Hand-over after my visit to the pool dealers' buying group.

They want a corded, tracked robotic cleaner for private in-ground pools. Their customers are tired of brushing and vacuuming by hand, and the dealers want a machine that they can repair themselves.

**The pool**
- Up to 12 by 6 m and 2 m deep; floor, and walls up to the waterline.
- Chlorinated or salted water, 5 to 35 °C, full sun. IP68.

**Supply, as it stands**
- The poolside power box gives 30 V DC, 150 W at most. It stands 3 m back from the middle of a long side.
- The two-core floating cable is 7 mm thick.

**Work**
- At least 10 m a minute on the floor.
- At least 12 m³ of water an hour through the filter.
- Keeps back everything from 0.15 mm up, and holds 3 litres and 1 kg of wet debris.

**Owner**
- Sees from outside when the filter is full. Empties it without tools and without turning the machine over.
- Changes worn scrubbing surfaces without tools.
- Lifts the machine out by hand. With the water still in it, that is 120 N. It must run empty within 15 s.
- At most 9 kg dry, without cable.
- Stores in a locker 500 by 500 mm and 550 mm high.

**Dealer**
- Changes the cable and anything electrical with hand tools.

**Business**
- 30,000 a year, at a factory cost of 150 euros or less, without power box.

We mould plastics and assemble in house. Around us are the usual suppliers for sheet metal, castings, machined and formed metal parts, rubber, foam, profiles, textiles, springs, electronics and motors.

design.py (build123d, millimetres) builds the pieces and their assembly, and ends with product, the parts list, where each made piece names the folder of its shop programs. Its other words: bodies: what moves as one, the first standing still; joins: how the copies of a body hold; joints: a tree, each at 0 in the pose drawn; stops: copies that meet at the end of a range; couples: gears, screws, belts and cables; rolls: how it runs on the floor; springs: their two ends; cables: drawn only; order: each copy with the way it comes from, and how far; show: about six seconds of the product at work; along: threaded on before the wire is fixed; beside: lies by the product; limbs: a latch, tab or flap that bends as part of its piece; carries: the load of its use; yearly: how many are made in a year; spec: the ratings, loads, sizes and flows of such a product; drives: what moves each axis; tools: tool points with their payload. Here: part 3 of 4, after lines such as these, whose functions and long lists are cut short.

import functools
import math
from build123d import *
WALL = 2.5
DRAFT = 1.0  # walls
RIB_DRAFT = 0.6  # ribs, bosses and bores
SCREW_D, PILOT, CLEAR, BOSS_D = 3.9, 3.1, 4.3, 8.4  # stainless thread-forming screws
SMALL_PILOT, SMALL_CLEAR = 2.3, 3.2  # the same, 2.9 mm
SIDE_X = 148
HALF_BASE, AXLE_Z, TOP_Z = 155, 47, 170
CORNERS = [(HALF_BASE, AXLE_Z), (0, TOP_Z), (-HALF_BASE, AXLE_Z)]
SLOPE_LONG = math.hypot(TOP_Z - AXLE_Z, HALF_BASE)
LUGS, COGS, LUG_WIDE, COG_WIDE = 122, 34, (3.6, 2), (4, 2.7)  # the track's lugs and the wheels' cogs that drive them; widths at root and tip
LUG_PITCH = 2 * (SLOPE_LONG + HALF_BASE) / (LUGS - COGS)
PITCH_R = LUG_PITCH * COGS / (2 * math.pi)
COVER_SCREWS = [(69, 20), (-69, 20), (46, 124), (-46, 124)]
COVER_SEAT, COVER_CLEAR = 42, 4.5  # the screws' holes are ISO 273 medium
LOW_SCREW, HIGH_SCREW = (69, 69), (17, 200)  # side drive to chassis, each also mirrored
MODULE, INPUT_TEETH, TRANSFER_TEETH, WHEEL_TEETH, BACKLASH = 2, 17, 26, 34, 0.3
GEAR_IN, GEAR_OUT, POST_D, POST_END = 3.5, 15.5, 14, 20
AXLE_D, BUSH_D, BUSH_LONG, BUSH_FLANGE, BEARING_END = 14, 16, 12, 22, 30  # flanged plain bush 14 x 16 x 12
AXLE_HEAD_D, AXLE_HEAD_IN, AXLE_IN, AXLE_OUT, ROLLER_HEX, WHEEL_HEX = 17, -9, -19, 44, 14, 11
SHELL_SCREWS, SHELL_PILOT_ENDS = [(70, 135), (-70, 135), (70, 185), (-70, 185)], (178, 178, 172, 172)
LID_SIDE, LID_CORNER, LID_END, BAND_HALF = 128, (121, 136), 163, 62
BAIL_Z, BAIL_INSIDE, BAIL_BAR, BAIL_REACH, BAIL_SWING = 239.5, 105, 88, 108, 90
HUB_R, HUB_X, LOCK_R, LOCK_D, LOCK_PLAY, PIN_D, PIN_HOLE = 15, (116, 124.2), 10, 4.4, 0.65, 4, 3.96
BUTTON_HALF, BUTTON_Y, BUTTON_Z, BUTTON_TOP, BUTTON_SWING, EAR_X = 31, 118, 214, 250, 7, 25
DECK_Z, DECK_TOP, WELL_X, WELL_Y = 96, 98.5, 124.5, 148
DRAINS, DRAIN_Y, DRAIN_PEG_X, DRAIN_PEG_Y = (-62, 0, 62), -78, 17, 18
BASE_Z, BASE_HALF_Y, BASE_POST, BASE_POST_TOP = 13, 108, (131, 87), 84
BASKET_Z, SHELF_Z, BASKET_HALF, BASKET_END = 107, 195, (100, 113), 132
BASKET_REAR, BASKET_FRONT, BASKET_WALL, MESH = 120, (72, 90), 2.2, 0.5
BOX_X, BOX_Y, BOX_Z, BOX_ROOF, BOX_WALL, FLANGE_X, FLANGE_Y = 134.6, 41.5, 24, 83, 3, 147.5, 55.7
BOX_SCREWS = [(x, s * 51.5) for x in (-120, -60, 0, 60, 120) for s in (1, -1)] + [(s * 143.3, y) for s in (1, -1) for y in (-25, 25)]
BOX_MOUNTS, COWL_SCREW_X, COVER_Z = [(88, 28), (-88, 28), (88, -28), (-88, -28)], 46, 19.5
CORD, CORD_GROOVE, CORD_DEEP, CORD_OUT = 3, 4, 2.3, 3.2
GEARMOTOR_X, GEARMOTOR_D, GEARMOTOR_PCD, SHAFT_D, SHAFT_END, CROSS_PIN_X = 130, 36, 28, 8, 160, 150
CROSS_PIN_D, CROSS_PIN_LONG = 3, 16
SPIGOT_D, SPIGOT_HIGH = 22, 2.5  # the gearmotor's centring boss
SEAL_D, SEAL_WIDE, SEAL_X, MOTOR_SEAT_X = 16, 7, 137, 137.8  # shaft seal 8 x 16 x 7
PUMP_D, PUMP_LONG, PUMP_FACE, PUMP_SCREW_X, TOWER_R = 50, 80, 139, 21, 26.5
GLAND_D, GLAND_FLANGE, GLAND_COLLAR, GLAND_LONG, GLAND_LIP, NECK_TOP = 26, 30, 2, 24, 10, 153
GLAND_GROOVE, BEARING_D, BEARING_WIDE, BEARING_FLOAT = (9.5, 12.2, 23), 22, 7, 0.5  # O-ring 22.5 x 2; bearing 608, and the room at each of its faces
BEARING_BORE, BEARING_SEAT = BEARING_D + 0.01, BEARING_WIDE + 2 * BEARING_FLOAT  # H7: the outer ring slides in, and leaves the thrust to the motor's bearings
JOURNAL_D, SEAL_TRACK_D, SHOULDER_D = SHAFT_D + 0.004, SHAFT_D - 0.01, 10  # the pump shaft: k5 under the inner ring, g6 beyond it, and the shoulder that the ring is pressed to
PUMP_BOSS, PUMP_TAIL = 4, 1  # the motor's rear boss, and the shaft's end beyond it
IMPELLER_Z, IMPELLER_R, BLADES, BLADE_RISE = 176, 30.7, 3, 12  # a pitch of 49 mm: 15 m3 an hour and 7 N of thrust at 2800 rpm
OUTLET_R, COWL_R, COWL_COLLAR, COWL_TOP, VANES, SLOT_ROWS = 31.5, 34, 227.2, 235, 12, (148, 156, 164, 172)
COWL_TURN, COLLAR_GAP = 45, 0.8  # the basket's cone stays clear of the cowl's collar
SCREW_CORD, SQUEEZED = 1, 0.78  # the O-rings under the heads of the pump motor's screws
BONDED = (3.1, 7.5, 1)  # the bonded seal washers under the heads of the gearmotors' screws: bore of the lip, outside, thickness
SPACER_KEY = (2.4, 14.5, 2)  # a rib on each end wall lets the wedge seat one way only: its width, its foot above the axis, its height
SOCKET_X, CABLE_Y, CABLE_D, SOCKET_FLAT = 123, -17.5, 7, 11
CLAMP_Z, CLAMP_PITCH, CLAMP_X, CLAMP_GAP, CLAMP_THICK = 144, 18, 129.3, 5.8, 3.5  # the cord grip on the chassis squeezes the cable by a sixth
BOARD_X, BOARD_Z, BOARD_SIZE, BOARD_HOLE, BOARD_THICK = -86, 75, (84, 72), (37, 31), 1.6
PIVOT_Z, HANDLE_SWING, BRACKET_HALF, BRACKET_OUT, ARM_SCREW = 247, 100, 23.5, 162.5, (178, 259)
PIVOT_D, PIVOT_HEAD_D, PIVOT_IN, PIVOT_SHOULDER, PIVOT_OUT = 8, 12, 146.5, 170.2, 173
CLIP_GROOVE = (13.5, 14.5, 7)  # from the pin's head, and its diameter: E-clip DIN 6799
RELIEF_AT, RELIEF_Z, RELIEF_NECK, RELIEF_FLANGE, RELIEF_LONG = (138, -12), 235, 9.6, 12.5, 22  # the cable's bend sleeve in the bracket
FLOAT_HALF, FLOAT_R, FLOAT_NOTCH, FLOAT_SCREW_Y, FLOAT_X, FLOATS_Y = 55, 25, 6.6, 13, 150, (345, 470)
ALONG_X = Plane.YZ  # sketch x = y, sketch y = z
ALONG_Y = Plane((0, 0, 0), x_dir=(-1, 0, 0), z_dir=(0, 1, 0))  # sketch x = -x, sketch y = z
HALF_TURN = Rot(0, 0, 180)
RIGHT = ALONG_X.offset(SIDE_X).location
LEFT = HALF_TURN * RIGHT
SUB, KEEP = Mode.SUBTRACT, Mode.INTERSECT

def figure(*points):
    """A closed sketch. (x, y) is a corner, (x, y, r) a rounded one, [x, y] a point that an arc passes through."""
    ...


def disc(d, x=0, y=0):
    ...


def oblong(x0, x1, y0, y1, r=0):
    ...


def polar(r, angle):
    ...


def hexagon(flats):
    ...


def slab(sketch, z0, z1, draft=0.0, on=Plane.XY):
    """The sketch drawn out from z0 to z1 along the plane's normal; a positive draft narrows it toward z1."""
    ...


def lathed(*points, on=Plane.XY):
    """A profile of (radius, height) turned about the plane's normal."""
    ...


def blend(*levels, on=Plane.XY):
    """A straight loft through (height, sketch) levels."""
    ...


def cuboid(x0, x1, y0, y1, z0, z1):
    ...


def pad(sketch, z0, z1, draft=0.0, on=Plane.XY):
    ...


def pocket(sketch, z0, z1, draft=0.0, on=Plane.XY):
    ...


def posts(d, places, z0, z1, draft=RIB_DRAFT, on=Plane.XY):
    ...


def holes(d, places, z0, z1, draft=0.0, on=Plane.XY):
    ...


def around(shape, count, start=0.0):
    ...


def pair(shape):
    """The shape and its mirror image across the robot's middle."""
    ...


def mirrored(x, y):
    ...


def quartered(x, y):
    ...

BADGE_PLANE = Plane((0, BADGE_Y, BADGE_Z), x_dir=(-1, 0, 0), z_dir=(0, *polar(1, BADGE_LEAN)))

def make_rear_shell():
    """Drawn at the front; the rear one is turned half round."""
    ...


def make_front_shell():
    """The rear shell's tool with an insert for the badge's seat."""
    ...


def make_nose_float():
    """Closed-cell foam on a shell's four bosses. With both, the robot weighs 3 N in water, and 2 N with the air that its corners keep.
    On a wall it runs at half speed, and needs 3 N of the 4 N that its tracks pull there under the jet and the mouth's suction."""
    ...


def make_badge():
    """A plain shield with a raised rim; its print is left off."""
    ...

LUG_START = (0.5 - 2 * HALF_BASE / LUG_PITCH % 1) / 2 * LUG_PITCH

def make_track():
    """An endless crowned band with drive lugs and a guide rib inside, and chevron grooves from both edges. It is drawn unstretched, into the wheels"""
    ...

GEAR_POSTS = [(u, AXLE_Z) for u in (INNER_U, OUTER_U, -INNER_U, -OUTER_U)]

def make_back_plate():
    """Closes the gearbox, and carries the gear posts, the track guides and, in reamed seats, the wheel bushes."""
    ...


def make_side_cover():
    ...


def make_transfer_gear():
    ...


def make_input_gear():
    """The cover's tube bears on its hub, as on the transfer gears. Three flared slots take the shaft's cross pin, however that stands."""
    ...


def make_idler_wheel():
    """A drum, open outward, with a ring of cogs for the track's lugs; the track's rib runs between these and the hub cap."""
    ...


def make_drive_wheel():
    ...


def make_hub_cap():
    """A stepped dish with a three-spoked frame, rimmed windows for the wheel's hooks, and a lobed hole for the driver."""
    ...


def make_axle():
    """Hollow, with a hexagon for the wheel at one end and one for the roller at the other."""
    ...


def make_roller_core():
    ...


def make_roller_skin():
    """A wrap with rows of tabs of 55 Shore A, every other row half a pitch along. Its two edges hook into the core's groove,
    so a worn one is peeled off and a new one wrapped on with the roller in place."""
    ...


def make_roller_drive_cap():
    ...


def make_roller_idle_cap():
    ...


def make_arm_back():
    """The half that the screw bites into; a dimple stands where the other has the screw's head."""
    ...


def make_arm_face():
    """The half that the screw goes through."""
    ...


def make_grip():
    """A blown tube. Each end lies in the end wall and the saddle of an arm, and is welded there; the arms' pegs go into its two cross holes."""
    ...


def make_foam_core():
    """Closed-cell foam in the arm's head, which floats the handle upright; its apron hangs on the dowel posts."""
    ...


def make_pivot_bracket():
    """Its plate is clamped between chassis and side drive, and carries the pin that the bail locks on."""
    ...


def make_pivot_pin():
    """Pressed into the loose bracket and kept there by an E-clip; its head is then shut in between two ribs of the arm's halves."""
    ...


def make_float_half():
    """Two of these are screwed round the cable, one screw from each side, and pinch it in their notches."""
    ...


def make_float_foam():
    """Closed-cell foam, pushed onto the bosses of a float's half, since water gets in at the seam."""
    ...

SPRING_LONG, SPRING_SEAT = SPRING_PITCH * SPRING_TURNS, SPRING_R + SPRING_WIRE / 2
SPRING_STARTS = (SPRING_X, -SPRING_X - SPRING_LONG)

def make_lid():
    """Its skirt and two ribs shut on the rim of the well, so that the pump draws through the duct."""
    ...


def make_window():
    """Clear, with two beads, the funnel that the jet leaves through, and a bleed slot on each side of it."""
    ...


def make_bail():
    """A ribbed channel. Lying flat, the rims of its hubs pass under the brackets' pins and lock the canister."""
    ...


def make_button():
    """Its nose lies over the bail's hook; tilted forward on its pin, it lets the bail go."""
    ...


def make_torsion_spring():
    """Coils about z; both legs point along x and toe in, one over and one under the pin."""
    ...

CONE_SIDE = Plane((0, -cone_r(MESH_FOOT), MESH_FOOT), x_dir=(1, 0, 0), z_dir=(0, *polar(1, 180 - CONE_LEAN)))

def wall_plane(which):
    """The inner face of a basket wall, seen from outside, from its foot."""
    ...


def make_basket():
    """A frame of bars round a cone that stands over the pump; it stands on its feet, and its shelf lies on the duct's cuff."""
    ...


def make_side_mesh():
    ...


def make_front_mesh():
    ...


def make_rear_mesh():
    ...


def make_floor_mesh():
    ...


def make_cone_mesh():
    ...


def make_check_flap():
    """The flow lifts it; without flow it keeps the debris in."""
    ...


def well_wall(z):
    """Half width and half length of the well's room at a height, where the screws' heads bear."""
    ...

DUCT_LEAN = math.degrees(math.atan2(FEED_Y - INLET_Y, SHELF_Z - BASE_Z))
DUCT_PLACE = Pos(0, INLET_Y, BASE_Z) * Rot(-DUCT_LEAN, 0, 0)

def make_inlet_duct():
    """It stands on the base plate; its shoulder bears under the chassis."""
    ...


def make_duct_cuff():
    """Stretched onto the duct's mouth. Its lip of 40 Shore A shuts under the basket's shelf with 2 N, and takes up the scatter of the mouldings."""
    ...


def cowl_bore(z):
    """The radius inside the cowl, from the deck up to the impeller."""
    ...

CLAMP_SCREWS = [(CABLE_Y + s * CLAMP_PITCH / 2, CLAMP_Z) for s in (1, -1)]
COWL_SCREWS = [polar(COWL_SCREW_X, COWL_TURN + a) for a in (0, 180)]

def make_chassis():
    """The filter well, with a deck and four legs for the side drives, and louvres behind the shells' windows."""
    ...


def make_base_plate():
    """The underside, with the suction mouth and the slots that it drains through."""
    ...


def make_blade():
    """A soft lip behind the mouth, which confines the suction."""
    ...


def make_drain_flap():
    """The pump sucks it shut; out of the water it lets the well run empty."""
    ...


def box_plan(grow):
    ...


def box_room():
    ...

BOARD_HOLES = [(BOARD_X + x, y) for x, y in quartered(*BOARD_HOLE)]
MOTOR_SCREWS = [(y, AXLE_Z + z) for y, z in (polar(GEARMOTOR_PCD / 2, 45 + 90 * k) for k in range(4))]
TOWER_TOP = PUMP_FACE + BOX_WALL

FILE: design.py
def make_motor_box():
    """The dry room: a gearmotor at each end, the pump motor in the tower, the board under the roof."""
    with BuildPart() as box:
        pad(box_plan(BOX_WALL), BOX_Z, BOX_ROOF + BOX_WALL, RIB_DRAFT)
        pad(oblong(-FLANGE_X, FLANGE_X, -FLANGE_Y, FLANGE_Y, 12), BOX_Z, BOX_Z + 3.5, DRAFT)
        posts(8, BOX_SCREWS, BOX_Z + 1, BOX_Z + 12)
        pad(disc(2 * (TOWER_R + BOX_WALL)), BOX_ROOF, TOWER_TOP, RIB_DRAFT)
        pad(disc(GLAND_D + 6.4), TOWER_TOP - 1, NECK_TOP, DRAFT)
        posts(BOSS_D, BOX_MOUNTS + COWL_SCREWS, DECK_Z, BOX_ROOF + 1, -RIB_DRAFT)
        # a collar that shuts under the deck, and six ribs that centre the cowl on the impeller
        r, root = cowl_bore(DECK_TOP), BOX_ROOF + 1
        add(lathed((r + 0.3, root), (r + 2.8, root), (r + 2.6, DECK_Z), (r + 0.5, DECK_Z)))
        rib = figure((TOWER_R + 1, root), (r + 1.5, root), (r + 1.5, DECK_Z - 1), (r - 0.1, DECK_Z - 1), (cowl_bore(PUMP_FACE) - 0.03, PUMP_FACE), (TOWER_R + 1, TOWER_TOP - 0.5))
        add(around(slab(rib, -2, 2, on=Plane.XZ) & slab(oblong(0, 40, -1.2, 1.2), BOX_ROOF, TOWER_TOP, RIB_DRAFT), 6, 30))
        add(pair(slab(oblong(-19, 19, BOX_Z + 3, 66), MOTOR_SEAT_X - 2, MOTOR_SEAT_X, on=ALONG_X)))
        add(pair(slab(disc(SEAL_D + 4.3, 0, AXLE_Z), MOTOR_SEAT_X - 1, SEAL_X + SEAL_WIDE + 1, DRAFT, ALONG_X)))
        add(box_room(), mode=SUB)
        add(lathed((0, BOX_ROOF - 1), (TOWER_R, BOX_ROOF - 1), (TOWER_R - 0.6, PUMP_FACE), (GLAND_FLANGE / 2 + 0.2, PUMP_FACE), (GLAND_FLANGE / 2 + 0.2, PUMP_FACE + GLAND_COLLAR), (GLAND_D / 2 + 0.7, PUMP_FACE + GLAND_COLLAR),
                   (GLAND_D / 2 + 0.23, PUMP_FACE + GLAND_COLLAR + 1.6), (GLAND_D / 2 + 0.12, NECK_TOP), (0, NECK_TOP)), mode=SUB)
        posts(6.4, BOARD_HOLES, BOARD_Z, BOX_ROOF + 1, -RIB_DRAFT)
        wide, foot, high = SPACER_KEY
        add(pair(slab(oblong(BOX_X - 0.4 - high, BOX_X + 1, -wide / 2, wide / 2), AXLE_Z + foot, BOX_ROOF + 1, -RIB_DRAFT)))
        holes(SMALL_PILOT, BOARD_HOLES, BOARD_Z, BOX_ROOF + 0.6)
        holes(PILOT + 0.15, BOX_SCREWS, BOX_Z + 12, BOX_Z, 0.5)
        holes(PILOT + 0.15, BOX_MOUNTS + COWL_SCREWS, DECK_Z, BOX_ROOF + 1.4, 0.5)
        add(pair(lathed((0, 130), (SEAL_D / 2, 130), (SEAL_D / 2, SEAL_X + SEAL_WIDE + 0.3), (SEAL_D / 2 + 0.4, SEAL_X + SEAL_WIDE + 1), (0, SEAL_X + SEAL_WIDE + 1), on=Plane((0, 0, AXLE_Z), z_dir=(1, 0, 0)))), mode=SUB)
        add([s for p in MOTOR_SCREWS for s in pair(slab(disc(3.3, *p), 130, 140, on=ALONG_X))], mode=SUB)
        holes(CLEAR, mirrored(PUMP_SCREW_X, 0), PUMP_FACE, TOWER_TOP)
        pocket(Pos(SOCKET_X, CABLE_Y) * d_bore(12.3, SOCKET_FLAT + 0.25), BOX_ROOF, BOX_ROOF + BOX_WALL)  # its flat keeps the socket from turning
    return box.part


def make_motor_spacer():
    """A wedge that sets the gearmotor square on the box's drafted wall, and centres its boss on the seal's bore. Its notch goes over the wall's rib."""
    on = ALONG_X.offset(GEARMOTOR_X).location * Pos(0, AXLE_Z)
    with BuildPart() as spacer:
        pad(disc(GEARMOTOR_D + 1), 0, 6, DRAFT)
        add(on.inverse() * box_room(), mode=KEEP)
        pad(disc(SEAL_D - 0.1), SPIGOT_HIGH + 1, SEAL_X - GEARMOTOR_X, RIB_DRAFT)
        holes(SPIGOT_D + 0.1, [(0, 0)], 0, SPIGOT_HIGH + 0.2)
        holes(SHAFT_D + 3, [(0, 0)], SPIGOT_HIGH, 8, -DRAFT)
        holes(3.3, GEARMOTOR_HOLES, 0, 6)
        pocket(oblong(-SPACER_KEY[0] / 2 - 0.2, SPACER_KEY[0] / 2 + 0.2, SPACER_KEY[1] - 0.4, GEARMOTOR_D), 0, 6, -DRAFT)
    return spacer.part


def make_motor_cover():
    with BuildPart() as cover:
        pad(oblong(-FLANGE_X, FLANGE_X, -FLANGE_Y, FLANGE_Y, 12), BOX_Z, COVER_Z, DRAFT)
        add(slab(box_plan(CORD_OUT + CORD_GROOVE / 2), BOX_Z, BOX_Z - CORD_DEEP, 3) - slab(box_plan(CORD_OUT - CORD_GROOVE / 2), BOX_Z, BOX_Z - CORD_DEEP, -3), mode=SUB)
        ribs = [slab(oblong(x - 0.9, x + 0.9, -50, 50), COVER_Z, BOX_Z, -DRAFT) for x in (-100, -50, 0, 50, 100)]
        add(slab(box_plan(-1), COVER_Z, BOX_Z - 2.8, 3) - ribs, mode=SUB)
        add(slab(box_plan(-0.3), BOX_Z, BOX_Z + 1.8, 10) - slab(box_plan(-2.6), BOX_Z, BOX_Z + 1.8, -10))  # spigot
        holes(CLEAR, BOX_SCREWS, COVER_Z, BOX_Z)
    return cover.part


def make_box_seal():
    """The O-ring, as it lies in the cover's groove."""
    path = Pos(0, 0, BOX_Z - CORD_DEEP / 2) * box_plan(CORD_OUT).outer_wire()
    with BuildPart() as seal:
        with BuildSketch(Plane(path @ 0, z_dir=path % 0)):
            Circle(CORD / 2)
        sweep(path=path)
    return seal.part


def make_pump_gland():
    """Holds the shaft's steady bearing and its two seals; an O-ring seals it in the tower's neck."""
    low, high, root = GLAND_GROOVE
    seals = BEARING_SEAT + 2 * SEAL_WIDE
    with BuildPart() as gland:
        with BuildSketch(Plane.XZ):
            Polygon((BEARING_BORE / 2 + 0.4, 0), (GLAND_FLANGE / 2, 0), (GLAND_FLANGE / 2, GLAND_COLLAR), (GLAND_D / 2, GLAND_COLLAR), (GLAND_D / 2, low), (root / 2, low), (root / 2, high), (GLAND_D / 2, high),
                    (GLAND_D / 2, GLAND_LONG - 1), (GLAND_D / 2 - 1, GLAND_LONG), (GLAND_LIP / 2, GLAND_LONG), (GLAND_LIP / 2, seals), (SEAL_D / 2, seals), (SEAL_D / 2, BEARING_SEAT + 0.5),
                    (SEAL_D / 2 + 0.5, BEARING_SEAT), (BEARING_BORE / 2, BEARING_SEAT), (BEARING_BORE / 2, 0.4), align=None)
        revolve(axis=Axis.Z)
    return gland.part


def d_bore(d, flat):
    side = math.sqrt(d * d / 4 - (flat - d / 2) ** 2)
    return figure((flat - d / 2, side), [-d / 2, 0], (flat - d / 2, -side))


IMPELLER_SEAT, IMPELLER_TOP, BLADE_SPAN = IMPELLER_Z + 14, IMPELLER_Z + 30, 88


def blade_band(z0, z1, r0, r1, span):
    """A band of the blades' screw surface, from z0 to z1 above it, between two radii."""
    levels = []
    for k in range(7):
        t = k / 6 - 0.5
        z = IMPELLER_Z + 14 + BLADE_RISE * t * span / BLADE_SPAN
        levels.append(Wire.make_polygon([(*polar(r0, t * span), z + z0 * 1.5), (*polar(r1, t * span), z + z0), (*polar(r1, t * span), z + z1), (*polar(r0, t * span), z + z1 * 1.5)]))
    return Solid.make_loft(levels)


def make_impeller():
    """Three right-handed screw blades on a hub with a flat in its bore; clockwise from above, it throws the water up."""
    r, slope = 7.1, math.tan(math.radians(1.5))
    hub = lambda way: lathed((0, IMPELLER_Z), (r + way * slope * (IMPELLER_Z - IMPELLER_SEAT), IMPELLER_Z), (r + way * slope * (IMPELLER_TOP - 2 - IMPELLER_SEAT), IMPELLER_TOP - 2), (6, IMPELLER_TOP), (0, IMPELLER_TOP))
    with BuildPart() as impeller:
        add(hub(1))
        add(hub(-1), mode=KEEP)
        for way, reach in ((1, (-14, 0)), (-1, (0, 14))):  # the hub's draft runs on under and over each blade
            add(around(hub(way) & blade_band(*reach, 5.5, 14, BLADE_SPAN + 2), BLADES))
        add(around(blade_band(-0.95, 0.95, 6.5, IMPELLER_R, BLADE_SPAN), BLADES))
        pocket(d_bore(SHAFT_D + 0.04, 7.04), IMPELLER_SEAT, IMPELLER_Z, -0.7)
        holes(CLEAR, [(0, 0)], IMPELLER_SEAT, IMPELLER_SEAT + WALL)
        holes(8.8, [(0, 0)], IMPELLER_SEAT + WALL, IMPELLER_TOP, -DRAFT)
    return impeller.part


def make_cowl():
    """A slotted tower round the impeller, flared under its slots, with vanes that straighten the jet."""
    skirt, flare = cowl_bore(DECK_TOP), SLOT_ROWS[0] - 8
    with BuildPart() as cowl:
        add(lathed((skirt, DECK_TOP), (skirt + 2.3, DECK_TOP), (COWL_R + 0.2, IMPELLER_Z + 4), (COWL_R, COWL_COLLAR - 5), (COWL_R + 3.4, COWL_COLLAR - 1.8), (COWL_R + 3.4, COWL_COLLAR), (COWL_R, COWL_COLLAR),
                   (COWL_R - 0.4, COWL_TOP), (OUTLET_R + 0.2, COWL_TOP), (OUTLET_R - 0.1, 212), (cowl_bore(IMPELLER_Z + 4), IMPELLER_Z + 4)))
        add(pair(slab(figure((skirt + 0.2, -8), (COWL_SCREW_X + 1, -6.6), [COWL_SCREW_X + 5.5, 0], (COWL_SCREW_X + 1, 6.6), (skirt + 0.2, 8)), DECK_TOP, DECK_TOP + WALL)))
        gusset = figure((-skirt - 0.6, DECK_TOP + 1), (-COWL_SCREW_X - 0.5, DECK_TOP + 1), (-COWL_SCREW_X - 0.5, DECK_TOP + 4), (-skirt - 0.4, DECK_TOP + 26))
        add([g for y in (-6.2, 4.4) for g in pair(slab(gusset, y, y + 1.8, on=ALONG_Y))])
        holes(CLEAR, mirrored(COWL_SCREW_X, 0), DECK_TOP, DECK_TOP + WALL)
        rib = lambda out: figure((COWL_R - 0.4, -3.6), (COWL_R + out, -2), (COWL_R + out, 2), (COWL_R - 0.4, 3.6))
        add(around(blend((flare + 1, rib(3.7)), (IMPELLER_Z, rib(1.7)), (COWL_COLLAR - 2.5, rib(1.7))), 4, 45))
        add(lathed((COWL_R, flare), (COWL_R + 4.2, flare), (COWL_R + 4.2, flare + 1.2), (COWL_R, flare + 6.5)))
        add([s for z in SLOT_ROWS for s in around(slab(oblong(-19, 19, z, z + 4.8, 2.3), 22, 40, -DRAFT, ALONG_X), 4)], mode=SUB)
        side = figure((5, 212), (OUTLET_R + 0.8, 212), (OUTLET_R + 0.8, COWL_TOP - 0.3), [15, 232.5], (5, 226))
        add(around(slab(side, -2, 2, on=Plane.XZ) & slab(oblong(0, 40, -0.85, 0.85), 212, 236, RIB_DRAFT), VANES, 15))
        add(lathed((4.2, 212), (6.6, 212), (6.4, 227), (4.4, 227)))
        add(lathed((0, 212), (4.5, 212), (4.5, 214.2), (0, 214.2)))
    return cowl.part


def make_control_board():
    """The bare board; it hangs under the box's roof with its parts downward."""
    with BuildPart() as board:
        with BuildSketch():
            RectangleRounded(*BOARD_SIZE, 3)
            with Locations(*quartered(*BOARD_HOLE)):
                Circle(SMALL_CLEAR / 2, mode=SUB)
        extrude(amount=BOARD_THICK)
    return board.part


# ================================================================ bought parts
def pan_screw(d, length, head_d, head_high, point):
    with BuildPart() as screw:
        tip = 0.1 * d if point else 0.39 * d
        add(lathed((0, -length), (tip, -length), (d / 2, (0.8 if point else 0.12) * d - length), (d / 2, 0), (head_d / 2, 0), (head_d / 2, 0.5 * head_high), [0.45 * head_d, 0.8 * head_high], (0.32 * head_d, head_high), (0, head_high)))
        add(around(slab(oblong(-0.27 * head_d, 0.27 * head_d, -0.05 * head_d, 0.05 * head_d), head_high, 0.4 * head_high), 4)[:2], mode=SUB)
    return screw.part


def make_tapping_screw(d, length):
    return pan_screw(d, length, 1.9 * d, 0.83 * d, True)


def make_machine_screw(d, length):
    return pan_screw(d, length, {3: 5.6, 4: 8}[d], {3: 2.4, 4: 3.1}[d], False)


def make_sealing_screw(d, length):
    """A pan head with a groove under it for an O-ring."""
    with BuildPart() as screw:
        add(make_machine_screw(d, length))
        add(make_ring(d, d + 2.4 * SCREW_CORD, SQUEEZED * SCREW_CORD), mode=SUB)
    return screw.part


def make_ring(bore, outside, high):
    with BuildPart() as ring:
        add(lathed((bore / 2, 0), (outside / 2, 0), (outside / 2, high), (bore / 2, high)))
    return ring.part


def make_outer_ring():
    """Of the 608 bearing, with its balls and shields."""
    with BuildPart() as ring:
        add(make_ring(13, BEARING_D, BEARING_WIDE))
        chamfer(ring.edges().filter_by(GeomType.CIRCLE).sort_by(SortBy.RADIUS)[-2:], 0.3)
    return ring.part


def make_dowel(d, length):
    """A plain or a knurled pin; the knurl, which bites into the plastic, is left smooth"""
    with BuildPart() as dowel:
        Cylinder(d / 2, length, align=(Align.CENTER, Align.CENTER, Align.MIN))
        chamfer(dowel.edges().filter_by(GeomType.CIRCLE), 0.1 * d)
    return dowel.part


def make_bush():
    """Its flange stands on z = 0, its body below, with the oversize that it is sold with for an H7 seat."""
    r = BUSH_D / 2 + 0.03
    with BuildPart() as bush:
        add(lathed((AXLE_D / 2 + 0.03, 1), (BUSH_FLANGE / 2, 1), (BUSH_FLANGE / 2, 0), (r, 0), (r, 1.2 - BUSH_LONG), (r - 0.2, 1 - BUSH_LONG), (AXLE_D / 2 + 0.03, 1 - BUSH_LONG)))
    return bush.part


def make_shaft_seal():
    """Double lip, 8 x 16 x 7, unfitted: its rubber is over size outside and under size at the lips."""
    r, out = SHAFT_D / 2 - 0.15, SEAL_D / 2 + 0.1
    with BuildPart() as seal:
        add(lathed((r + 0.8, 0), (out - 0.3, 0), (out, 0.6), (out, SEAL_WIDE - 0.6), (out - 0.3, SEAL_WIDE), (out - 1.1, SEAL_WIDE), (out - 1.1, 2), (r + 1.8, 2), (r + 1.8, 6.4), (r + 1, 6.4), (r, 5), (r + 0.9, 2), (r, 0.8)))
    return seal.part


def make_o_ring(bore, cord):
    with BuildPart() as ring:
        Torus((bore + cord) / 2, cord / 2)
    return ring.part


GEARBOX_LONG, CAN_LONG, TAPPED_DEEP, TERMINAL_OUT, PUMP_TERMINAL_Y = 39.5, 57, 7, 12, 18
GEARMOTOR_HOLES = [polar(GEARMOTOR_PCD / 2, 45 + 90 * k) for k in range(4)]


def make_gearmotor():
    """Planetary gearbox and brushed motor; the front face lies on z = 0."""
    r, end = GEARMOTOR_D / 2, -GEARBOX_LONG - CAN_LONG
    with BuildPart() as motor:
        add(lathed((0, end - 2), (5.7, end - 2), (5.7, end), (r - 0.1, end, 1), (r - 0.1, -GEARBOX_LONG - 0.5), (r - 0.5, -GEARBOX_LONG - 0.5), (r - 0.5, -GEARBOX_LONG), (r, -GEARBOX_LONG), (r, -0.4), (r - 0.4, 0),
                   (SPIGOT_D / 2, 0), (SPIGOT_D / 2, SPIGOT_HIGH), (0, SPIGOT_HIGH)))
        holes(3, GEARMOTOR_HOLES, 0, -TAPPED_DEEP)
        holes(SHAFT_D + 0.1, [(0, 0)], 5, -TAPPED_DEEP)
        add([cuboid(s * TERMINAL_OUT - 0.25, s * TERMINAL_OUT + 0.25, -1.6, 1.6, end - 5, end + 1) for s in (1, -1)])
    return motor.part


def make_gearmotor_shaft():
    """The seal goes on over a thin fitting sleeve, so that its lips pass the cross hole unhurt."""
    long = SHAFT_END - GEARMOTOR_X
    with BuildPart() as shaft:
        add(lathed((0, -TAPPED_DEEP), (SHAFT_D / 2, -TAPPED_DEEP), (SHAFT_D / 2, long - 2), (SHAFT_D / 2 - 0.7, long), (0, long)))
        holes(CROSS_PIN_D + 0.05, [(0, CROSS_PIN_X - GEARMOTOR_X)], -5, 5, on=ALONG_X)
    return shaft.part

def make_pump_motor():
    r = PUMP_D / 2
    with BuildPart() as motor:
        add(lathed((0, -PUMP_LONG - PUMP_BOSS), (11, -PUMP_LONG - PUMP_BOSS), (11, -PUMP_LONG), (r, -PUMP_LONG, 2), (r, 8 - PUMP_LONG), (r - 0.4, 8 - PUMP_LONG), (r - 0.4, -12), (r, -12), (r, -0.6), (r - 0.6, 0), (0, 0)))
        holes(4, mirrored(PUMP_SCREW_X, 0), 0, -9)
        holes(SHOULDER_D + 0.1, [(0, 0)], 0, -PUMP_LONG - PUMP_BOSS)
        add([cuboid(-2.4, 2.4, s * PUMP_TERMINAL_Y - 0.3, s * PUMP_TERMINAL_Y + 0.3, -PUMP_LONG - 6, 1 - PUMP_LONG) for s in (1, -1)])
    return motor.part


def make_pump_shaft():
    """It runs through the motor, and its tail stands on the anvil while the steady bearing is pressed on."""
    long, tail, seat = IMPELLER_SEAT - PUMP_FACE, -PUMP_LONG - PUMP_BOSS - PUMP_TAIL, BEARING_FLOAT + BEARING_WIDE
    with BuildPart() as shaft:
        add(lathed((0, tail), (SHOULDER_D / 2, tail), (SHOULDER_D / 2, BEARING_FLOAT), (JOURNAL_D / 2, BEARING_FLOAT), (JOURNAL_D / 2, seat), (SEAL_TRACK_D / 2, seat + 0.5),
                   (SEAL_TRACK_D / 2, long - 1), (SEAL_TRACK_D / 2 - 0.5, long), (0, long)))
        pocket(oblong(3, 5, -5, 5), IMPELLER_Z - PUMP_FACE - 1, long)
        holes(4, [(0, 0)], long, long - 10)
    return shaft.part


def make_cable_socket():
    """Keyed, with a flatted M12 thread below its flange and a spigot for the plug's ring above."""
    with BuildPart() as socket:
        pad(d_bore(12, SOCKET_FLAT), 0, -9)
        pad(disc(18), 0, 3)
        pad(disc(14), 3, 13)
        pocket(d_bore(10, 9), 13, 4)
        posts(1.6, mirrored(2.5, 0), -9, -13, 0)
    return socket.part


def make_socket_nut():
    with BuildPart() as nut:
        pad(Rot(0, 0, 30) * hexagon(15), 0, 3)
        holes(12, [(0, 0)], 0, 3)
    return nut.part


PLUG_TOP = 33


def make_cable_plug():
    """Moulded on the floating cable, with a screw ring."""
    with BuildPart() as plug:
        add(lathed((7, 4), (9, 4), (9, 18), (7, 19), (6.5, 24), (4.6, PLUG_TOP), (0, PLUG_TOP), (0, 13), (7, 13)))
        pad(d_bore(9.8, 8.8), 13, 5)
        add(around(slab(disc(1.6, 9.2, 0), 5, 18), 12), mode=SUB)
    return plug.part


def make_strain_relief():
    """A tapering bend sleeve that slides on the floating cable; its neck stands on z = 0, over a barb."""
    bore, neck, flange = CABLE_D / 2, RELIEF_NECK / 2, RELIEF_FLANGE / 2
    with BuildPart() as relief:
        add(lathed((bore, -3), (neck - 0.4, -3), (neck + 0.6, -0.4), (neck + 0.6, 0), (neck, 0), (neck, WALL), (flange, WALL), (flange, WALL + 2), (bore + 0.7, RELIEF_LONG), (bore, RELIEF_LONG)))
    return relief.part


def make_cord_grip():
    """A bar that two screws draw down across the cable."""
    with BuildPart() as bar:
        with BuildSketch():
            SlotCenterToCenter(CLAMP_PITCH, BOSS_D)
            with Locations(*mirrored(CLAMP_PITCH / 2, 0)):
                Circle(CLEAR / 2, mode=SUB)
        extrude(amount=CLAMP_THICK)
    return bar.part


def make_e_clip():
    """DIN 6799, open toward x."""
    root, thick, throat = CLIP_GROOVE[2], 0.9, 5.84
    with BuildPart() as clip:
        pad(disc(2 * root), 0, thick)
        holes(root, [(0, 0)], 0, thick)
        pocket(oblong(0, root, -throat / 2, throat / 2), 0, thick)
    return clip.part


def make_desiccant():
    with BuildPart() as pouch:
        Box(60, 14, 12, align=(Align.CENTER, Align.CENTER, Align.MIN))
        fillet(pouch.edges(), 3)
    return pouch.part


# ================================================================ places
def facing(at, way):
    """A place whose z axis points the given way."""
    return Plane(at, z_dir=way).location


UP, DOWN, OUT, IN, FORWARD, BACK = (0, 0, 1), (0, 0, -1), (1, 0, 0), (-1, 0, 0), (0, 1, 0), (0, -1, 0)
ENDS = (Location(), HALF_TURN)
SIDES = (RIGHT, LEFT)
TOP_TURN = math.degrees((LUG_START - SLOPE_LONG % LUG_PITCH) / PITCH_R) + 720 / COGS
WHEEL_TURNS = (0, TOP_TURN, 180 / WHEEL_TEETH + 360 / WHEEL_TEETH * 8)  # as their teeth and cogs mesh
WHEELS = [side * Pos(*c) * Rot(0, 0, turn) for side in SIDES for c, turn in zip(CORNERS, WHEEL_TURNS)]
GEAR_TURNS = (180 / TRANSFER_TEETH, 0, 0, 180 / TRANSFER_TEETH)
ROLLERS = [end * ALONG_X.location * Pos(*CORNERS[0]) for end in ENDS]
MOTORS = [end * ALONG_X.offset(GEARMOTOR_X).location * Pos(0, AXLE_Z) for end in ENDS]
BOARD_PLACE = Pos(BOARD_X, 0, BOARD_Z) * Rot(180, 0, 0)
SOCKET_PLACE = Pos(SOCKET_X, CABLE_Y, BOX_ROOF + BOX_WALL)
FLOATS = [Pos(FLOAT_X, y, FLOAT_R) * Rot(0, 0, 90) * Rot(turn, 0, 0) for y in FLOATS_Y for turn in (90, 270)]

if __name__ == "__main__":
    screw_13, screw_16, screw_19, small_screw = make_tapping_screw(SCREW_D, 13), make_tapping_screw(SCREW_D, 16), make_tapping_screw(SCREW_D, 19), make_tapping_screw(2.9, 9.5)
    back_plate, side_cover, track, input_gear, transfer_gear = make_back_plate(), make_side_cover(), make_track(), make_input_gear(), make_transfer_gear()
    drive_wheel, idler_wheel, hub_cap, axle, bush = make_drive_wheel(), make_idler_wheel(), make_hub_cap(), make_axle(), make_bush()
    roller_core, roller_skin, drive_cap, idle_cap = make_roller_core(), make_roller_skin(), make_roller_drive_cap(), make_roller_idle_cap()
    arm_face, arm_back, foam_core, bracket, pivot_pin = make_arm_face(), make_arm_back(), make_foam_core(), make_pivot_bracket(), make_pivot_pin()
    gearmotor, gearmotor_shaft, seal, drain_flap, float_half = make_gearmotor(), make_gearmotor_shaft(), make_shaft_seal(), make_drain_flap(), make_float_half()
    motor_spacer, side_mesh, spring, cross_pin, bail_pin = make_motor_spacer(), make_side_mesh(), make_torsion_spring(), make_dowel(CROSS_PIN_D, CROSS_PIN_LONG), make_dowel(PIN_D, 22)
    nose_float, float_foam, e_clip, cone_mesh = make_nose_float(), make_float_foam(), make_e_clip(), make_cone_mesh()
    motor_screw, pump_screw, bonded_seal, pump_ring, wheel_washer = make_machine_screw(3, 14), make_sealing_screw(4, 10), make_ring(*BONDED), make_o_ring(4, SCREW_CORD), make_ring(4.3, 16, 1.2)
    assembly = Compound(children=[
        Location() * make_chassis(),  # Chassis-1
        Location() * make_front_shell(),  # Front shell-1
        HALF_TURN * make_rear_shell(),  # Rear shell-1
        BADGE_PLANE.location * make_badge(),  # Badge-1
        *[end * nose_float for end in ENDS],  # Nose float
        *[end * facing((x, well_wall(z)[1], z), BACK) * screw_16 for end in ENDS for x, z in SHELL_SCREWS],  # Shell screw
        Location() * make_base_plate(),  # Base plate-1
        *[facing((*p, BASE_POST_TOP - WALL), DOWN) * screw_13 for p in quartered(*BASE_POST)],  # Base screw
        Location() * make_blade(),  # Blade-1
        DUCT_PLACE * make_inlet_duct(),  # Inlet duct-1
        DUCT_PLACE * make_duct_cuff(),  # Duct cuff-1
        *[Pos(x, DRAIN_Y, DECK_Z) * drain_flap for x in DRAINS],  # Drain flap
        Location() * make_motor_box(),  # Motor box-1
        Location() * make_motor_cover(),  # Motor cover-1
        Location() * make_box_seal(),  # Box seal-1
        *[facing((*p, COVER_Z), DOWN) * screw_16 for p in BOX_SCREWS],  # Box screw
        *[Pos(*p, DECK_TOP) * screw_13 for p in BOX_MOUNTS],  # Mount screw
        *[place * motor_spacer for place in MOTORS],  # Motor spacer
        *[place * gearmotor for place in MOTORS],  # Gearmotor
        *[place * gearmotor_shaft for place in MOTORS],  # Gearmotor shaft
        *[place * Pos(*p, MOTOR_SEAT_X - GEARMOTOR_X) * bonded_seal for place in MOTORS for p in GEARMOTOR_HOLES],  # Gearmotor seal washer
        *[place * Pos(*p, MOTOR_SEAT_X - GEARMOTOR_X + BONDED[2]) * motor_screw for place in MOTORS for p in GEARMOTOR_HOLES],  # Gearmotor screw
        *[place * Pos(0, 0, SEAL_X - GEARMOTOR_X) * seal for place in MOTORS],  # Drive seal
        *[place * facing((-CROSS_PIN_LONG / 2, 0, CROSS_PIN_X - GEARMOTOR_X), OUT) * cross_pin for place in MOTORS],  # Cross pin
        Pos(0, 0, PUMP_FACE) * make_pump_motor(),  # Pump motor-1
        Pos(0, 0, PUMP_FACE) * make_pump_shaft(),  # Pump shaft-1
        Pos(0, 0, PUMP_FACE) * make_pump_gland(),  # Pump gland-1
        Pos(0, 0, PUMP_FACE + sum(GLAND_GROOVE[:2]) / 2) * make_o_ring(GLAND_GROOVE[2] - 0.5, 2),  # Gland seal-1
        Pos(0, 0, PUMP_FACE + BEARING_FLOAT) * make_outer_ring(),  # Pump bearing outer-1
        Pos(0, 0, PUMP_FACE + BEARING_FLOAT) * make_ring(SHAFT_D, 12.5, BEARING_WIDE),  # Pump bearing inner-1
        *[Pos(0, 0, PUMP_FACE + BEARING_SEAT + k * SEAL_WIDE) * seal for k in range(2)],  # Pump seal
        *[Pos(*p, TOWER_TOP + SQUEEZED * SCREW_CORD / 2) * pump_ring for p in mirrored(PUMP_SCREW_X, 0)],  # Pump O-ring
        *[Pos(*p, TOWER_TOP) * pump_screw for p in mirrored(PUMP_SCREW_X, 0)],  # Pump screw
        Location() * make_impeller(),  # Impeller-1
        Pos(0, 0, IMPELLER_SEAT + WALL) * make_machine_screw(4, 10),  # Impeller screw-1
        Rot(0, 0, COWL_TURN) * make_cowl(),  # Cowl-1
        *[Pos(*p, DECK_TOP + WALL) * screw_16 for p in COWL_SCREWS],  # Cowl screw
        BOARD_PLACE * make_control_board(),  # Control board-1
        *[facing((*p, BOARD_Z - BOARD_THICK), DOWN) * small_screw for p in BOARD_HOLES],  # Board screw
        SOCKET_PLACE * make_cable_socket(),  # Cable socket-1
        SOCKET_PLACE * Pos(0, 0, -BOX_WALL - 3) * make_socket_nut(),  # Socket nut-1
        SOCKET_PLACE * make_cable_plug(),  # Cable plug-1
        ALONG_X.offset(CLAMP_X).location * Pos(CABLE_Y, CLAMP_Z) * make_cord_grip(),  # Cord grip-1
        *[facing((CLAMP_X + CLAMP_THICK, *p), OUT) * screw_13 for p in CLAMP_SCREWS],  # Cord grip screw
        Pos(*RELIEF_AT, RELIEF_Z) * make_strain_relief(),  # Strain relief-1
        Pos(85, 29, BOX_Z) * make_desiccant(),  # Desiccant-1
        *[side * back_plate for side in SIDES],  # Back plate
        *[side * side_cover for side in SIDES],  # Side cover
        *[side * facing((*p, COVER_SEAT - WALL), DOWN) * screw_13 for side in SIDES for p in COVER_SCREWS],  # Cover screw
        *[side * facing((*p, -3), DOWN) * screw_16 for side in SIDES for p in mirrored(*LOW_SCREW)],  # Lower side screw
        *[side * facing((*p, well_wall(HIGH_SCREW[1])[0] - SIDE_X), DOWN) * screw_19 for side in SIDES for p in mirrored(*HIGH_SCREW)],  # Upper side screw
        *[side * Pos(0, AXLE_Z) * input_gear for side in SIDES],  # Input gear
        *[side * Pos(*p) * Rot(0, 0, turn) * transfer_gear for side in SIDES for p, turn in zip(GEAR_POSTS, GEAR_TURNS)],  # Transfer gear
        *[place * Rot(180, 0, 0) * bush for place in WHEELS],  # Inner bush
        *[place * Pos(0, 0, BEARING_END) * bush for place in WHEELS],  # Outer bush
        *[place * axle for place in WHEELS],  # Axle
        *[WHEELS[k] * drive_wheel for k in (0, 2, 3, 5)],  # Drive wheel
        *[WHEELS[k] * idler_wheel for k in (1, 4)],  # Idler wheel
        *[place * Pos(0, 0, AXLE_OUT) * wheel_washer for place in WHEELS],  # Wheel washer
        *[place * Pos(0, 0, AXLE_OUT + 1.2) * screw_13 for place in WHEELS],  # Wheel screw
        *[place * hub_cap for place in WHEELS],  # Hub cap
        *[side * track for side in SIDES],  # Track
        *[place * roller_core for place in ROLLERS],  # Roller core
        *[place * roller_skin for place in ROLLERS],  # Roller skin
        *[place * Pos(0, 0, SIDE_X) * drive_cap for place in ROLLERS],  # Roller drive cap
        *[place * Rot(0, 180, 0) * Pos(0, 0, SIDE_X) * idle_cap for place in ROLLERS],  # Roller idle cap
        *[end * bracket for end in ENDS],  # Pivot bracket
        *[end * facing((PIVOT_OUT, 0, PIVOT_Z), IN) * pivot_pin for end in ENDS],  # Pivot pin
        *[end * Plane((PIVOT_OUT - CLIP_GROOVE[0], 0, PIVOT_Z), x_dir=UP, z_dir=IN).location * e_clip for end in ENDS],  # Pivot clip
        *[end * arm_face for end in ENDS],  # Arm face
        *[end * arm_back for end in ENDS],  # Arm back
        *[end * foam_core for end in ENDS],  # Foam core
        *[end * facing((ARM_SCREW[0], -3, ARM_SCREW[1]), BACK) * screw_16 for end in ENDS],  # Arm screw
        Location() * make_grip(),  # Grip-1
        Location() * make_basket(),  # Basket-1
        wall_plane("side").location * Pos(0, 0, -MESH) * side_mesh,  # Side mesh-1
        Plane(wall_plane("side").origin * -1 + Vector(0, 0, 2 * BASKET_Z), x_dir=FORWARD, z_dir=Vector(wall_plane("side").z_dir.X, 0, -wall_plane("side").z_dir.Z)).location * side_mesh,  # Side mesh-2
        wall_plane("front").location * Pos(0, 0, -MESH) * make_front_mesh(),  # Front mesh-1
        wall_plane("rear").location * Pos(0, 0, -MESH) * make_rear_mesh(),  # Rear mesh-1
        Pos(0, 0, BASKET_Z + BASKET_WALL) * make_floor_mesh(),  # Floor mesh-1
        *[Rot(0, 0, 60 * k) * CONE_SIDE.location * cone_mesh for k in range(6)],  # Cone mesh
        Location() * make_check_flap(),  # Check flap-1
        Location() * make_lid(),  # Lid-1
        Location() * make_window(),  # Window-1
        Location() * make_bail(),  # Bail-1
        *[end * facing((LID_SIDE - 0.2, 0, BAIL_Z), IN) * bail_pin for end in ENDS],  # Bail pin
        *[ALONG_X.offset(x).location * Pos(0, BAIL_Z) * spring for x in SPRING_STARTS],  # Bail spring
        Location() * make_button(),  # Button-1
        facing((-27.5, BUTTON_Y, BUTTON_Z), OUT) * make_dowel(PIN_D, 55),  # Button pin-1
        ALONG_X.offset(-SPRING_LONG / 2).location * Pos(BUTTON_Y, BUTTON_Z) * Rot(0, 0, 90) * spring,  # Button spring-1
        *[place * float_half for place in FLOATS],  # Float half
        *[place * float_foam for place in FLOATS],  # Float foam
        *[place * Pos(0, FLOAT_SCREW_Y, 2) * small_screw for place in FLOATS],  # Float screw
    ])


# ================================================================ product
def copies(name, *numbers):
    return [f"{name}-{n}" for n in (numbers if len(numbers) != 1 else range(1, numbers[0] + 1))]


def put(names, way=None, travel=0, **more):
    step = {"put": [names] if isinstance(names, str) else list(names), **more}
    return {**step, "from": list(way), "travel": travel} if way else step


def made(name, material, finish, **more):
    return name, {"folder": name.lower().replace(" ", "_"), "material": material, "finish": finish, **more}


def tapped(d, pitch, places, z0, z1):
    return [{"male": False, "d": d, "pitch": pitch, "from": [*p, z0], "to": [*p, z1]} for p in places]


def run(body, *points):
    """A cable's way through points, each with the direction that it has there."""
    ways = [Vector(points[min(k + 1, len(points) - 1)]) - Vector(points[max(k - 1, 0)]) for k in range(len(points))]
    return [[body, list(p), [round(v, 3) for v in way.normalized()]] for p, way in zip(points, ways)]


WHITE, BLACK, GLOSS_BLACK, GREY, SILVER = "#f1f1f1 plastic", "#1b1b1d plastic", "#101012 plastic", "#77787b plastic", "#bfc1c4 plastic"
GEARMOTOR = "planetary gear motor 36 mm, 24 V, 1 A, 51:1, 110 rpm, 1.5 N m, ordered with a plain stainless shaft 8 x 30 with deburred cross hole"
PUMP_MOTOR = "brushed DC motor 50 x 80, 24 V, 2.6 A, 2800 rpm, 0.16 N m, stainless shaft"
CABLE_FINISH = "#e4e4e4 rubber"
STAINLESS = {"material": "stainless steel 316", "finish": "stainless steel"}
SCREWS = {13: ("Base", "Mount", "Cover", "Wheel", "Cord grip"), 16: ("Shell", "Box", "Cowl", "Lower side", "Arm"), 19: ("Upper side",)}

pieces = dict([
    made("Chassis", "ABS", BLACK), made("Front shell", "ASA", WHITE), made("Rear shell", "ASA", WHITE), made("Badge", "ASA", "#2f3575 plastic"),
    made("Base plate", "ABS", BLACK), made("Blade", "TPE", "grey rubber"), made("Inlet duct", "PP", BLACK), made("Duct cuff", "rubber EPDM", "black rubber"), made("Drain flap", "TPE", "black rubber"),
    made("Motor box", "PBT-GF30", BLACK), made("Motor cover", "PBT-GF30", BLACK), made("Pump gland", "brass C360", "brass"), made("Impeller", "PP-GF30", "#d9d2b0 plastic"),
    made("Motor spacer", "PBT-GF30", BLACK), made("Cowl", "PP", "#38393c plastic"), made("Control board", "FR4", "green"),
    made("Back plate", "ABS", GLOSS_BLACK), made("Side cover", "ASA", SILVER), made("Input gear", "acetal (POM)", WHITE), made("Transfer gear", "acetal (POM)", WHITE),
    made("Axle", "PBT-GF30", BLACK), made("Drive wheel", "acetal (POM)", BLACK), made("Idler wheel", "acetal (POM)", BLACK), made("Hub cap", "ABS", GLOSS_BLACK), made("Track", "TPU", "black rubber"),
    made("Roller core", "PVC", GREY), made("Roller skin", "TPE", "#808184 rubber"), made("Roller drive cap", "acetal (POM)", BLACK), made("Roller idle cap", "acetal (POM)", BLACK),
    made("Pivot bracket", "acetal (POM)", GLOSS_BLACK), made("Pivot pin", "stainless steel 316", "stainless steel"), made("Arm face", "ASA", WHITE), made("Arm back", "ASA", WHITE),
    *(made(n, "foam", "white foam") for n in ("Foam core", "Nose float", "Float foam")), made("Grip", "ASA", WHITE),
    made("Basket", "PP", BLACK), *(made(f"{n} mesh", "fabric", "white fabric") for n in ("Side", "Front", "Rear", "Floor", "Cone")), made("Check flap", "TPE", "grey rubber"),
    made("Lid", "ASA", WHITE), made("Window", "PC", "clear"), made("Bail", "PP-GF30", WHITE), made("Button", "acetal (POM)", GREY), made("Float half", "PP", "#333436 plastic"),
    *((f"{n} spring", {"folder": "torsion_spring", "material": "stainless spring steel 301", "finish": "stainless steel"}) for n in ("Bail", "Button")),
    *((f"{n} screw", {"bought": f"TAPPING {SCREW_D}x{length}", **STAINLESS}) for length, names in SCREWS.items() for n in names),
    *((f"{n} screw", {"bought": "TAPPING 2.9x9.5", **STAINLESS}) for n in ("Board", "Float")),
    ("Impeller screw", {"bought": "ISO7045 M4x10 with locking patch", **STAINLESS}),
    ("Gearmotor screw", {"bought": "ISO7045 M3x14 with locking patch", **STAINLESS}),
    ("Gearmotor seal washer", {"bought": "bonded seal washer M3, 7.5 x 1, self-centring, stainless with EPDM lip", **STAINLESS, "grams": 0.25}),
    ("Pump screw", {"bought": "ISO7045 M4x10 sealing screw with O-ring groove and locking patch", **STAINLESS}),
    ("Pump O-ring", {"bought": f"ORING 4x{SCREW_CORD}", "material": "rubber EPDM"}),
    ("Wheel washer", {"bought": "penny washer M4, 16 x 1.2, stainless", **STAINLESS, "grams": 1.8}),
    ("Pivot clip", {"bought": "DIN6799 7", **STAINLESS}),
    ("Cross pin", {"bought": f"ISO2338 {CROSS_PIN_D}x{CROSS_PIN_LONG}", **STAINLESS}),
    *((f"{n} pin", {"bought": f"knurled hinge pin for plastics 4 x {length}, stainless", **STAINLESS, "grams": length / 10}) for n, length in (("Bail", 22), ("Button", 55))),
    *((f"{n} bush", {"bought": "flanged plain bush 14 x 16 x 12, flange 22, plastic", "material": "acetal (POM)", "finish": "#d8d5c5 plastic", "grams": 1}) for n in ("Inner", "Outer")),
    *((f"{n} seal", {"bought": "rotary shaft seal 8 x 16 x 7, double lip, NBR, stainless spring, packed with grease", "material": "rubber NBR", "finish": "black rubber", "grams": 2.5}) for n in ("Drive", "Pump")),
    ("Gland seal", {"bought": "ORING 22.5x2", "material": "rubber EPDM"}),
    ("Box seal", {"bought": "O-ring 222 x 3, EPDM", "material": "rubber EPDM", "finish": "black rubber", "grams": 6}),
    *((f"Pump bearing {ring}", {"bought": "BEARING 608"}) for ring in ("outer", "inner")),
    ("Gearmotor", {"bought": GEARMOTOR, "material": "steel", "finish": "zinc steel", "grams": 397, "threads": tapped(3, 0.5, GEARMOTOR_HOLES, 0, -TAPPED_DEEP)}),
    ("Gearmotor shaft", {"bought": GEARMOTOR, **STAINLESS, "grams": 13}),
    ("Pump motor", {"bought": PUMP_MOTOR, "material": "steel", "finish": "zinc steel", "grams": 600, "threads": tapped(4, 0.7, mirrored(PUMP_SCREW_X, 0), 0, -9)}),
    ("Pump shaft", {"bought": PUMP_MOTOR, **STAINLESS, "grams": 27, "threads": tapped(4, 0.7, [(0, 0)], IMPELLER_SEAT - PUMP_FACE, IMPELLER_SEAT - PUMP_FACE - 10)}),
    ("Cable socket", {"bought": "panel socket, 2 poles, 60 V 12 A, IP68, M12 x 1 with a flat, with face seal", "material": "PA6-GF30", "finish": BLACK, "grams": 9,
                      "threads": [{"male": True, "d": 12, "pitch": 1, "from": [0, 0, 0], "to": [0, 0, -9]}, {"male": True, "d": 14, "pitch": 1, "from": [0, 0, 4], "to": [0, 0, 13]}]}),
    ("Socket nut", {"bought": "panel nut M12 x 1, 15 across flats", "material": "brass", "finish": "nickel", "grams": 2, "threads": tapped(12, 1, [(0, 0)], 0, 3)}),
    ("Cable plug", {"bought": "keyed plug with screw ring, 2 poles, 60 V 12 A, IP68, on 15.2 m of floating cable", "material": "PA6-GF30", "finish": WHITE, "grams": 12, "threads": tapped(14, 1, [(0, 0)], 4, 13)}),
    ("Strain relief", {"bought": "push-in bend sleeve grommet for 7 mm cable, threaded on the floating cable", "material": "TPU", "finish": CABLE_FINISH, "grams": 1.5}),
    ("Cord grip", {"bought": "cord grip clamp bar for 7 mm cable, holes 18 apart", "material": "PA6-GF30", "finish": BLACK, "grams": 1}),

    ("Desiccant", {"bought": "silica gel pouch 10 g, self-adhesive", "material": "paper", "finish": "#c9a36b paper", "grams": 10}),
])

ACROSS = [-1, 0, 0]  # a positive turn about it drives forward
bodies = {"chassis": ["Chassis-1"],
          "impeller": ["Pump shaft-1", "Pump bearing inner-1", "Impeller-1", "Impeller screw-1"],
          "handle": ["Grip-1", *(c for n in ("Arm face", "Arm back", "Foam core", "Arm screw") for c in copies(n, 2))],
          "canister": ["Basket-1", *copies("Side mesh", 2), "Front mesh-1", "Rear mesh-1", "Floor mesh-1", *copies("Cone mesh", 6), "Check flap-1", "Lid-1", "Window-1", "Button pin-1", "Button spring-1", *copies("Bail spring", 2)],
          "bail": ["Bail-1", *copies("Bail pin", 2)], "button": ["Button-1"]}
joints = [
    {"name": "pump", "type": "hinge", "on": "chassis", "moves": "impeller", "at": [0, 0, IMPELLER_Z], "axis": DOWN},
    {"name": "handle", "type": "hinge", "on": "chassis", "moves": "handle", "at": [0, 0, PIVOT_Z], "axis": OUT, "range": [-HANDLE_SWING, HANDLE_SWING], "holds_by": "hand"},
    {"name": "canister", "type": "slide", "on": "chassis", "moves": "canister", "at": [0, 0, BASKET_Z], "axis": UP, "range": [0, 170], "comes_out": True, "holds_by": "hand",
     "after": {"handle": HANDLE_SWING, "button": BUTTON_SWING, "bail": BAIL_SWING}},
    {"name": "bail", "type": "hinge", "on": "canister", "moves": "bail", "at": [0, 0, BAIL_Z], "axis": OUT, "range": [0, BAIL_SWING], "after": {"button": BUTTON_SWING}},
    {"name": "button", "type": "hinge", "on": "canister", "moves": "button", "at": [0, BUTTON_Y, BUTTON_Z], "axis": IN, "range": [0, BUTTON_SWING]},
]
couples, side_drives, rollers = [], [], []
# The mesh is heat-staked into the frame and the arms are welded round the grip by ultrasound; their weld ribs are not drawn
joins = [["Badge-1", "Front shell-1", "glue"], ["Blade-1", "Base plate-1", "snap"], *([c, "Chassis-1", "snap"] for c in copies("Drain flap", 3)),
         ["Desiccant-1", "Motor cover-1", "glue"], ["Duct cuff-1", "Inlet duct-1", "press"], ["Strain relief-1", "Pivot bracket-1", "snap"], *([c, "Motor box-1", "press"] for c in copies("Drive seal", 2)),
         *([c, "Pump gland-1", "press"] for c in copies("Pump seal", 2)), ["Pump bearing inner-1", "Pump shaft-1", "press"],
         *([c, "Basket-1", "weld"] for c in bodies["canister"] if "mesh" in c), ["Check flap-1", "Basket-1", "snap"], ["Lid-1", "Basket-1", "snap"], ["Window-1", "Lid-1", "glue"],
         *([foam, half, "press"] for foam, half in zip(copies("Float foam", 4), copies("Float half", 4))),
         ["Button pin-1", "Lid-1", "press"], *([c, "Bail-1", "press"] for c in copies("Bail pin", 2))]

for n, (side, sign, near, far) in enumerate((("right", 1, "front", "rear"), ("left", -1, "rear", "front")), 1):
    # near is the end whose roller this side drives
    hinge = lambda name, u, v: joints.append({"name": name, "type": "hinge", "on": "chassis", "moves": name, "at": [sign * (SIDE_X + GEAR_OUT), sign * u, v], "axis": ACROSS})
    track, top, other, shaft = f"{side} track", f"{side} top wheel", f"{side} {far} wheel", f"{side} motor shaft"
    wheels = {track: f"Drive wheel-{2 * n - 1}", top: f"Idler wheel-{n}", other: f"Drive wheel-{2 * n}"}
    gears = dict(zip((f"{side} {end} {which} gear" for end in (near, far) for which in ("inner", "outer")), copies("Transfer gear", *range(4 * n - 3, 4 * n + 1))))
    numbers = range(3 * n - 2, 3 * n + 1)
    for k, corner, (name, wheel) in zip(numbers, CORNERS, wheels.items()):
        bodies[name] = [wheel, *(f"{p}-{k}" for p in ("Axle", "Hub cap", "Wheel washer", "Wheel screw"))]
        joins += [[f"Hub cap-{k}", wheel, "snap"], [f"Inner bush-{k}", f"Back plate-{n}", "press"], [f"Outer bush-{k}", f"Back plate-{n}", "press"]]
        hinge(name, *corner)
    for post, (name, gear) in zip(GEAR_POSTS, gears.items()):
        bodies[name] = [gear]
        hinge(name, *post)
    bodies[shaft] = [f"Gearmotor shaft-{n}", f"Cross pin-{n}", f"Input gear-{n}"]
    hinge(shaft, 0, AXLE_Z)
    roller = [f"Roller {p}-{n}" for p in ("core", "skin", "drive cap", "idle cap")]
    bodies[track] += roller
    joins += [[f"Pivot pin-{n}", f"Pivot bracket-{n}", "press"], [f"Pivot clip-{n}", f"Pivot pin-{n}", "snap"],
              [f"Arm face-{n}", f"Arm back-{n}", "weld"], *(["Grip-1", f"Arm {half}-{n}", "weld"] for half in ("face", "back"))]
    near_inner, near_outer, far_inner, far_outer = gears
    train = [(track, wheels[track], WHEEL_TEETH), *((g, gears[g], TRANSFER_TEETH) for g in (near_outer, near_inner)), (shaft, f"Input gear-{n}", INPUT_TEETH),
             *((g, gears[g], TRANSFER_TEETH) for g in (far_inner, far_outer)), (other, wheels[other], WHEEL_TEETH)]
    couples += [{"follows": name, "drive": track, "ratio": 1, "between": [wheels[name], wheels[track]], "belt": f"Track-{n}"} for name in (top, other)]
    couples += [{"follows": b, "drive": a, "ratio": -za / zb, "between": [cb, ca]} for (a, ca, za), (b, cb, zb) in zip(train, train[1:])]
    outward, inward, each = (sign, 0, 0), (-sign, 0, 0), lambda p: copies(p, *numbers)
    side_drives.append({"group": f"{side} drive", "steps": [
        put(f"Back plate-{n}"), put(each("Inner bush"), inward, 15), put(each("Outer bush"), outward, 15), put(each("Axle"), inward, 60),
        put(f"Input gear-{n}", outward, 50), *(put(g, outward, 50) for g in gears.values()), put(wheels.values(), outward, 50),
        put(each("Wheel washer"), outward, 15), put(each("Wheel screw"), outward, 25), put(each("Hub cap"), outward, 25),
        put(f"Side cover-{n}", outward, 45), put(copies("Cover screw", *range(4 * n - 3, 4 * n + 1)), inward, 60), put(f"Track-{n}", in_place="wound")]})
    rollers.append({"group": f"{near} roller", "steps": [put(roller[0]), put(roller[1], outward, 300), put(roller[2], outward, 25), put(roller[3], inward, 25)]})

# The motor block is leak-tested, and is changed in service as one sealed unit.
# The steady bearing is pressed onto the loose pump motor's shaft by its inner ring; it then slides into the gland with the motor.
# Impeller and cowl go in after the handle, so that a straight driver reaches the upper side screws across the empty well.
# The cable is plugged and clamped to the chassis first; its free end is led through the arm's oval as the handle is lowered.
order = [
    {"group": "motor block", "steps": [
        put("Motor box-1"), put("Cable socket-1", UP, 20), put("Socket nut-1", DOWN, 70), put("Control board-1", DOWN, 60), put(copies("Board screw", 4), DOWN, 60),
        put("Motor spacer-1", path=[[-5, 0, 0], [0, 0, -50]]), put("Motor spacer-2", path=[[5, 0, 0], [0, 0, -50]]),
        put(["Gearmotor-1", "Gearmotor shaft-1"], path=[[-31, 0, 0], [0, 0, -50]]), put(["Gearmotor-2", "Gearmotor shaft-2"], path=[[31, 0, 0], [0, 0, -50]]),
        put(copies("Gearmotor seal washer", 4), OUT, 30), put(copies("Gearmotor screw", 4), OUT, 35), put("Drive seal-1", OUT, 30),
        put(copies("Gearmotor seal washer", 5, 6, 7, 8), IN, 30), put(copies("Gearmotor screw", 5, 6, 7, 8), IN, 35), put("Drive seal-2", IN, 30),
        {"group": "gland", "steps": [put("Pump gland-1"), put("Pump seal-2", DOWN, 25), put("Pump seal-1", DOWN, 20), put("Gland seal-1", UP, 20)]},
        {"group": "pump drive", "steps": [put(["Pump motor-1", "Pump shaft-1"]), put(["Pump bearing outer-1", "Pump bearing inner-1"], UP, 55)]},
        put("@gland", DOWN, 145), put("@pump drive", DOWN, 170), put(copies("Pump O-ring", 2), UP, 15), put(copies("Pump screw", 2), UP, 25),
        {"group": "cover", "steps": [put("Motor cover-1"), put("Box seal-1", UP, 10), put("Desiccant-1", UP, 10)]},
        put("@cover", DOWN, 20), put(copies("Box screw", len(BOX_SCREWS)), DOWN, 20)]},
    put("Chassis-1"), put(copies("Drain flap", 3), DOWN, 40),
    {"group": "front", "steps": [put("Front shell-1"), put("Nose float-1", BACK, 150)]}, put("@front", FORWARD, 140), put(copies("Shell screw", 4), BACK, 25),
    {"group": "rear", "steps": [put("Rear shell-1"), put("Nose float-2", FORWARD, 150)]}, put("@rear", BACK, 140), put(copies("Shell screw", 5, 6, 7, 8), FORWARD, 25),
    put("Badge-1", tuple(BADGE_PLANE.z_dir), 10),
    put("@motor block", DOWN, 150), put(copies("Mount screw", 4), UP, 150),
    put("Cable plug-1", path=[[0, 0, 10], [45, 0, 10]]), put("Cord grip-1", OUT, 30), put(copies("Cord grip screw", 2), OUT, 35), put(copies("Cross pin", 2), FORWARD, 20),
    *side_drives, *rollers, put("@right drive", OUT, 45), put("@front roller", IN, 320), put("@rear roller", IN, 320), put("@left drive", IN, 45),
    put(copies("Lower side screw", 1, 2), IN, 22), put(copies("Lower side screw", 3, 4), OUT, 22),
    {"group": "float handle", "steps": [
        *({"group": f"pivot {n}", "steps": [put(f"Pivot bracket-{n}"), put(f"Pivot pin-{n}", way, 25), put(f"Pivot clip-{n}", DOWN, 45)]} for n, way in ((1, OUT), (2, IN))),
        put("Grip-1"), put(["Arm back-1", "Arm face-2"], FORWARD, 30), put(copies("Foam core", 2), BACK, 45), put("@pivot 1", BACK, 30), put("@pivot 2", BACK, 30),
        put(["Arm face-1", "Arm back-2"], BACK, 40), put("Arm screw-1", BACK, 40), put("Arm screw-2", FORWARD, 40)]},
    put("@float handle", UP, 60), put(copies("Upper side screw", 1, 2), path=[[-25, 0, 0], [0, 0, 70]]), put(copies("Upper side screw", 3, 4), path=[[25, 0, 0], [0, 0, 70]]), put("Strain relief-1", UP, 30),
    put("Impeller-1", UP, 70), put("Impeller screw-1", UP, 70), put("Cowl-1", UP, 150), put(copies("Cowl screw", 2), UP, 150),
    put("Inlet duct-1", (0, *polar(-1, 90 - DUCT_LEAN)), 200), put("Duct cuff-1", (0, *polar(1, 90 - DUCT_LEAN)), 55),
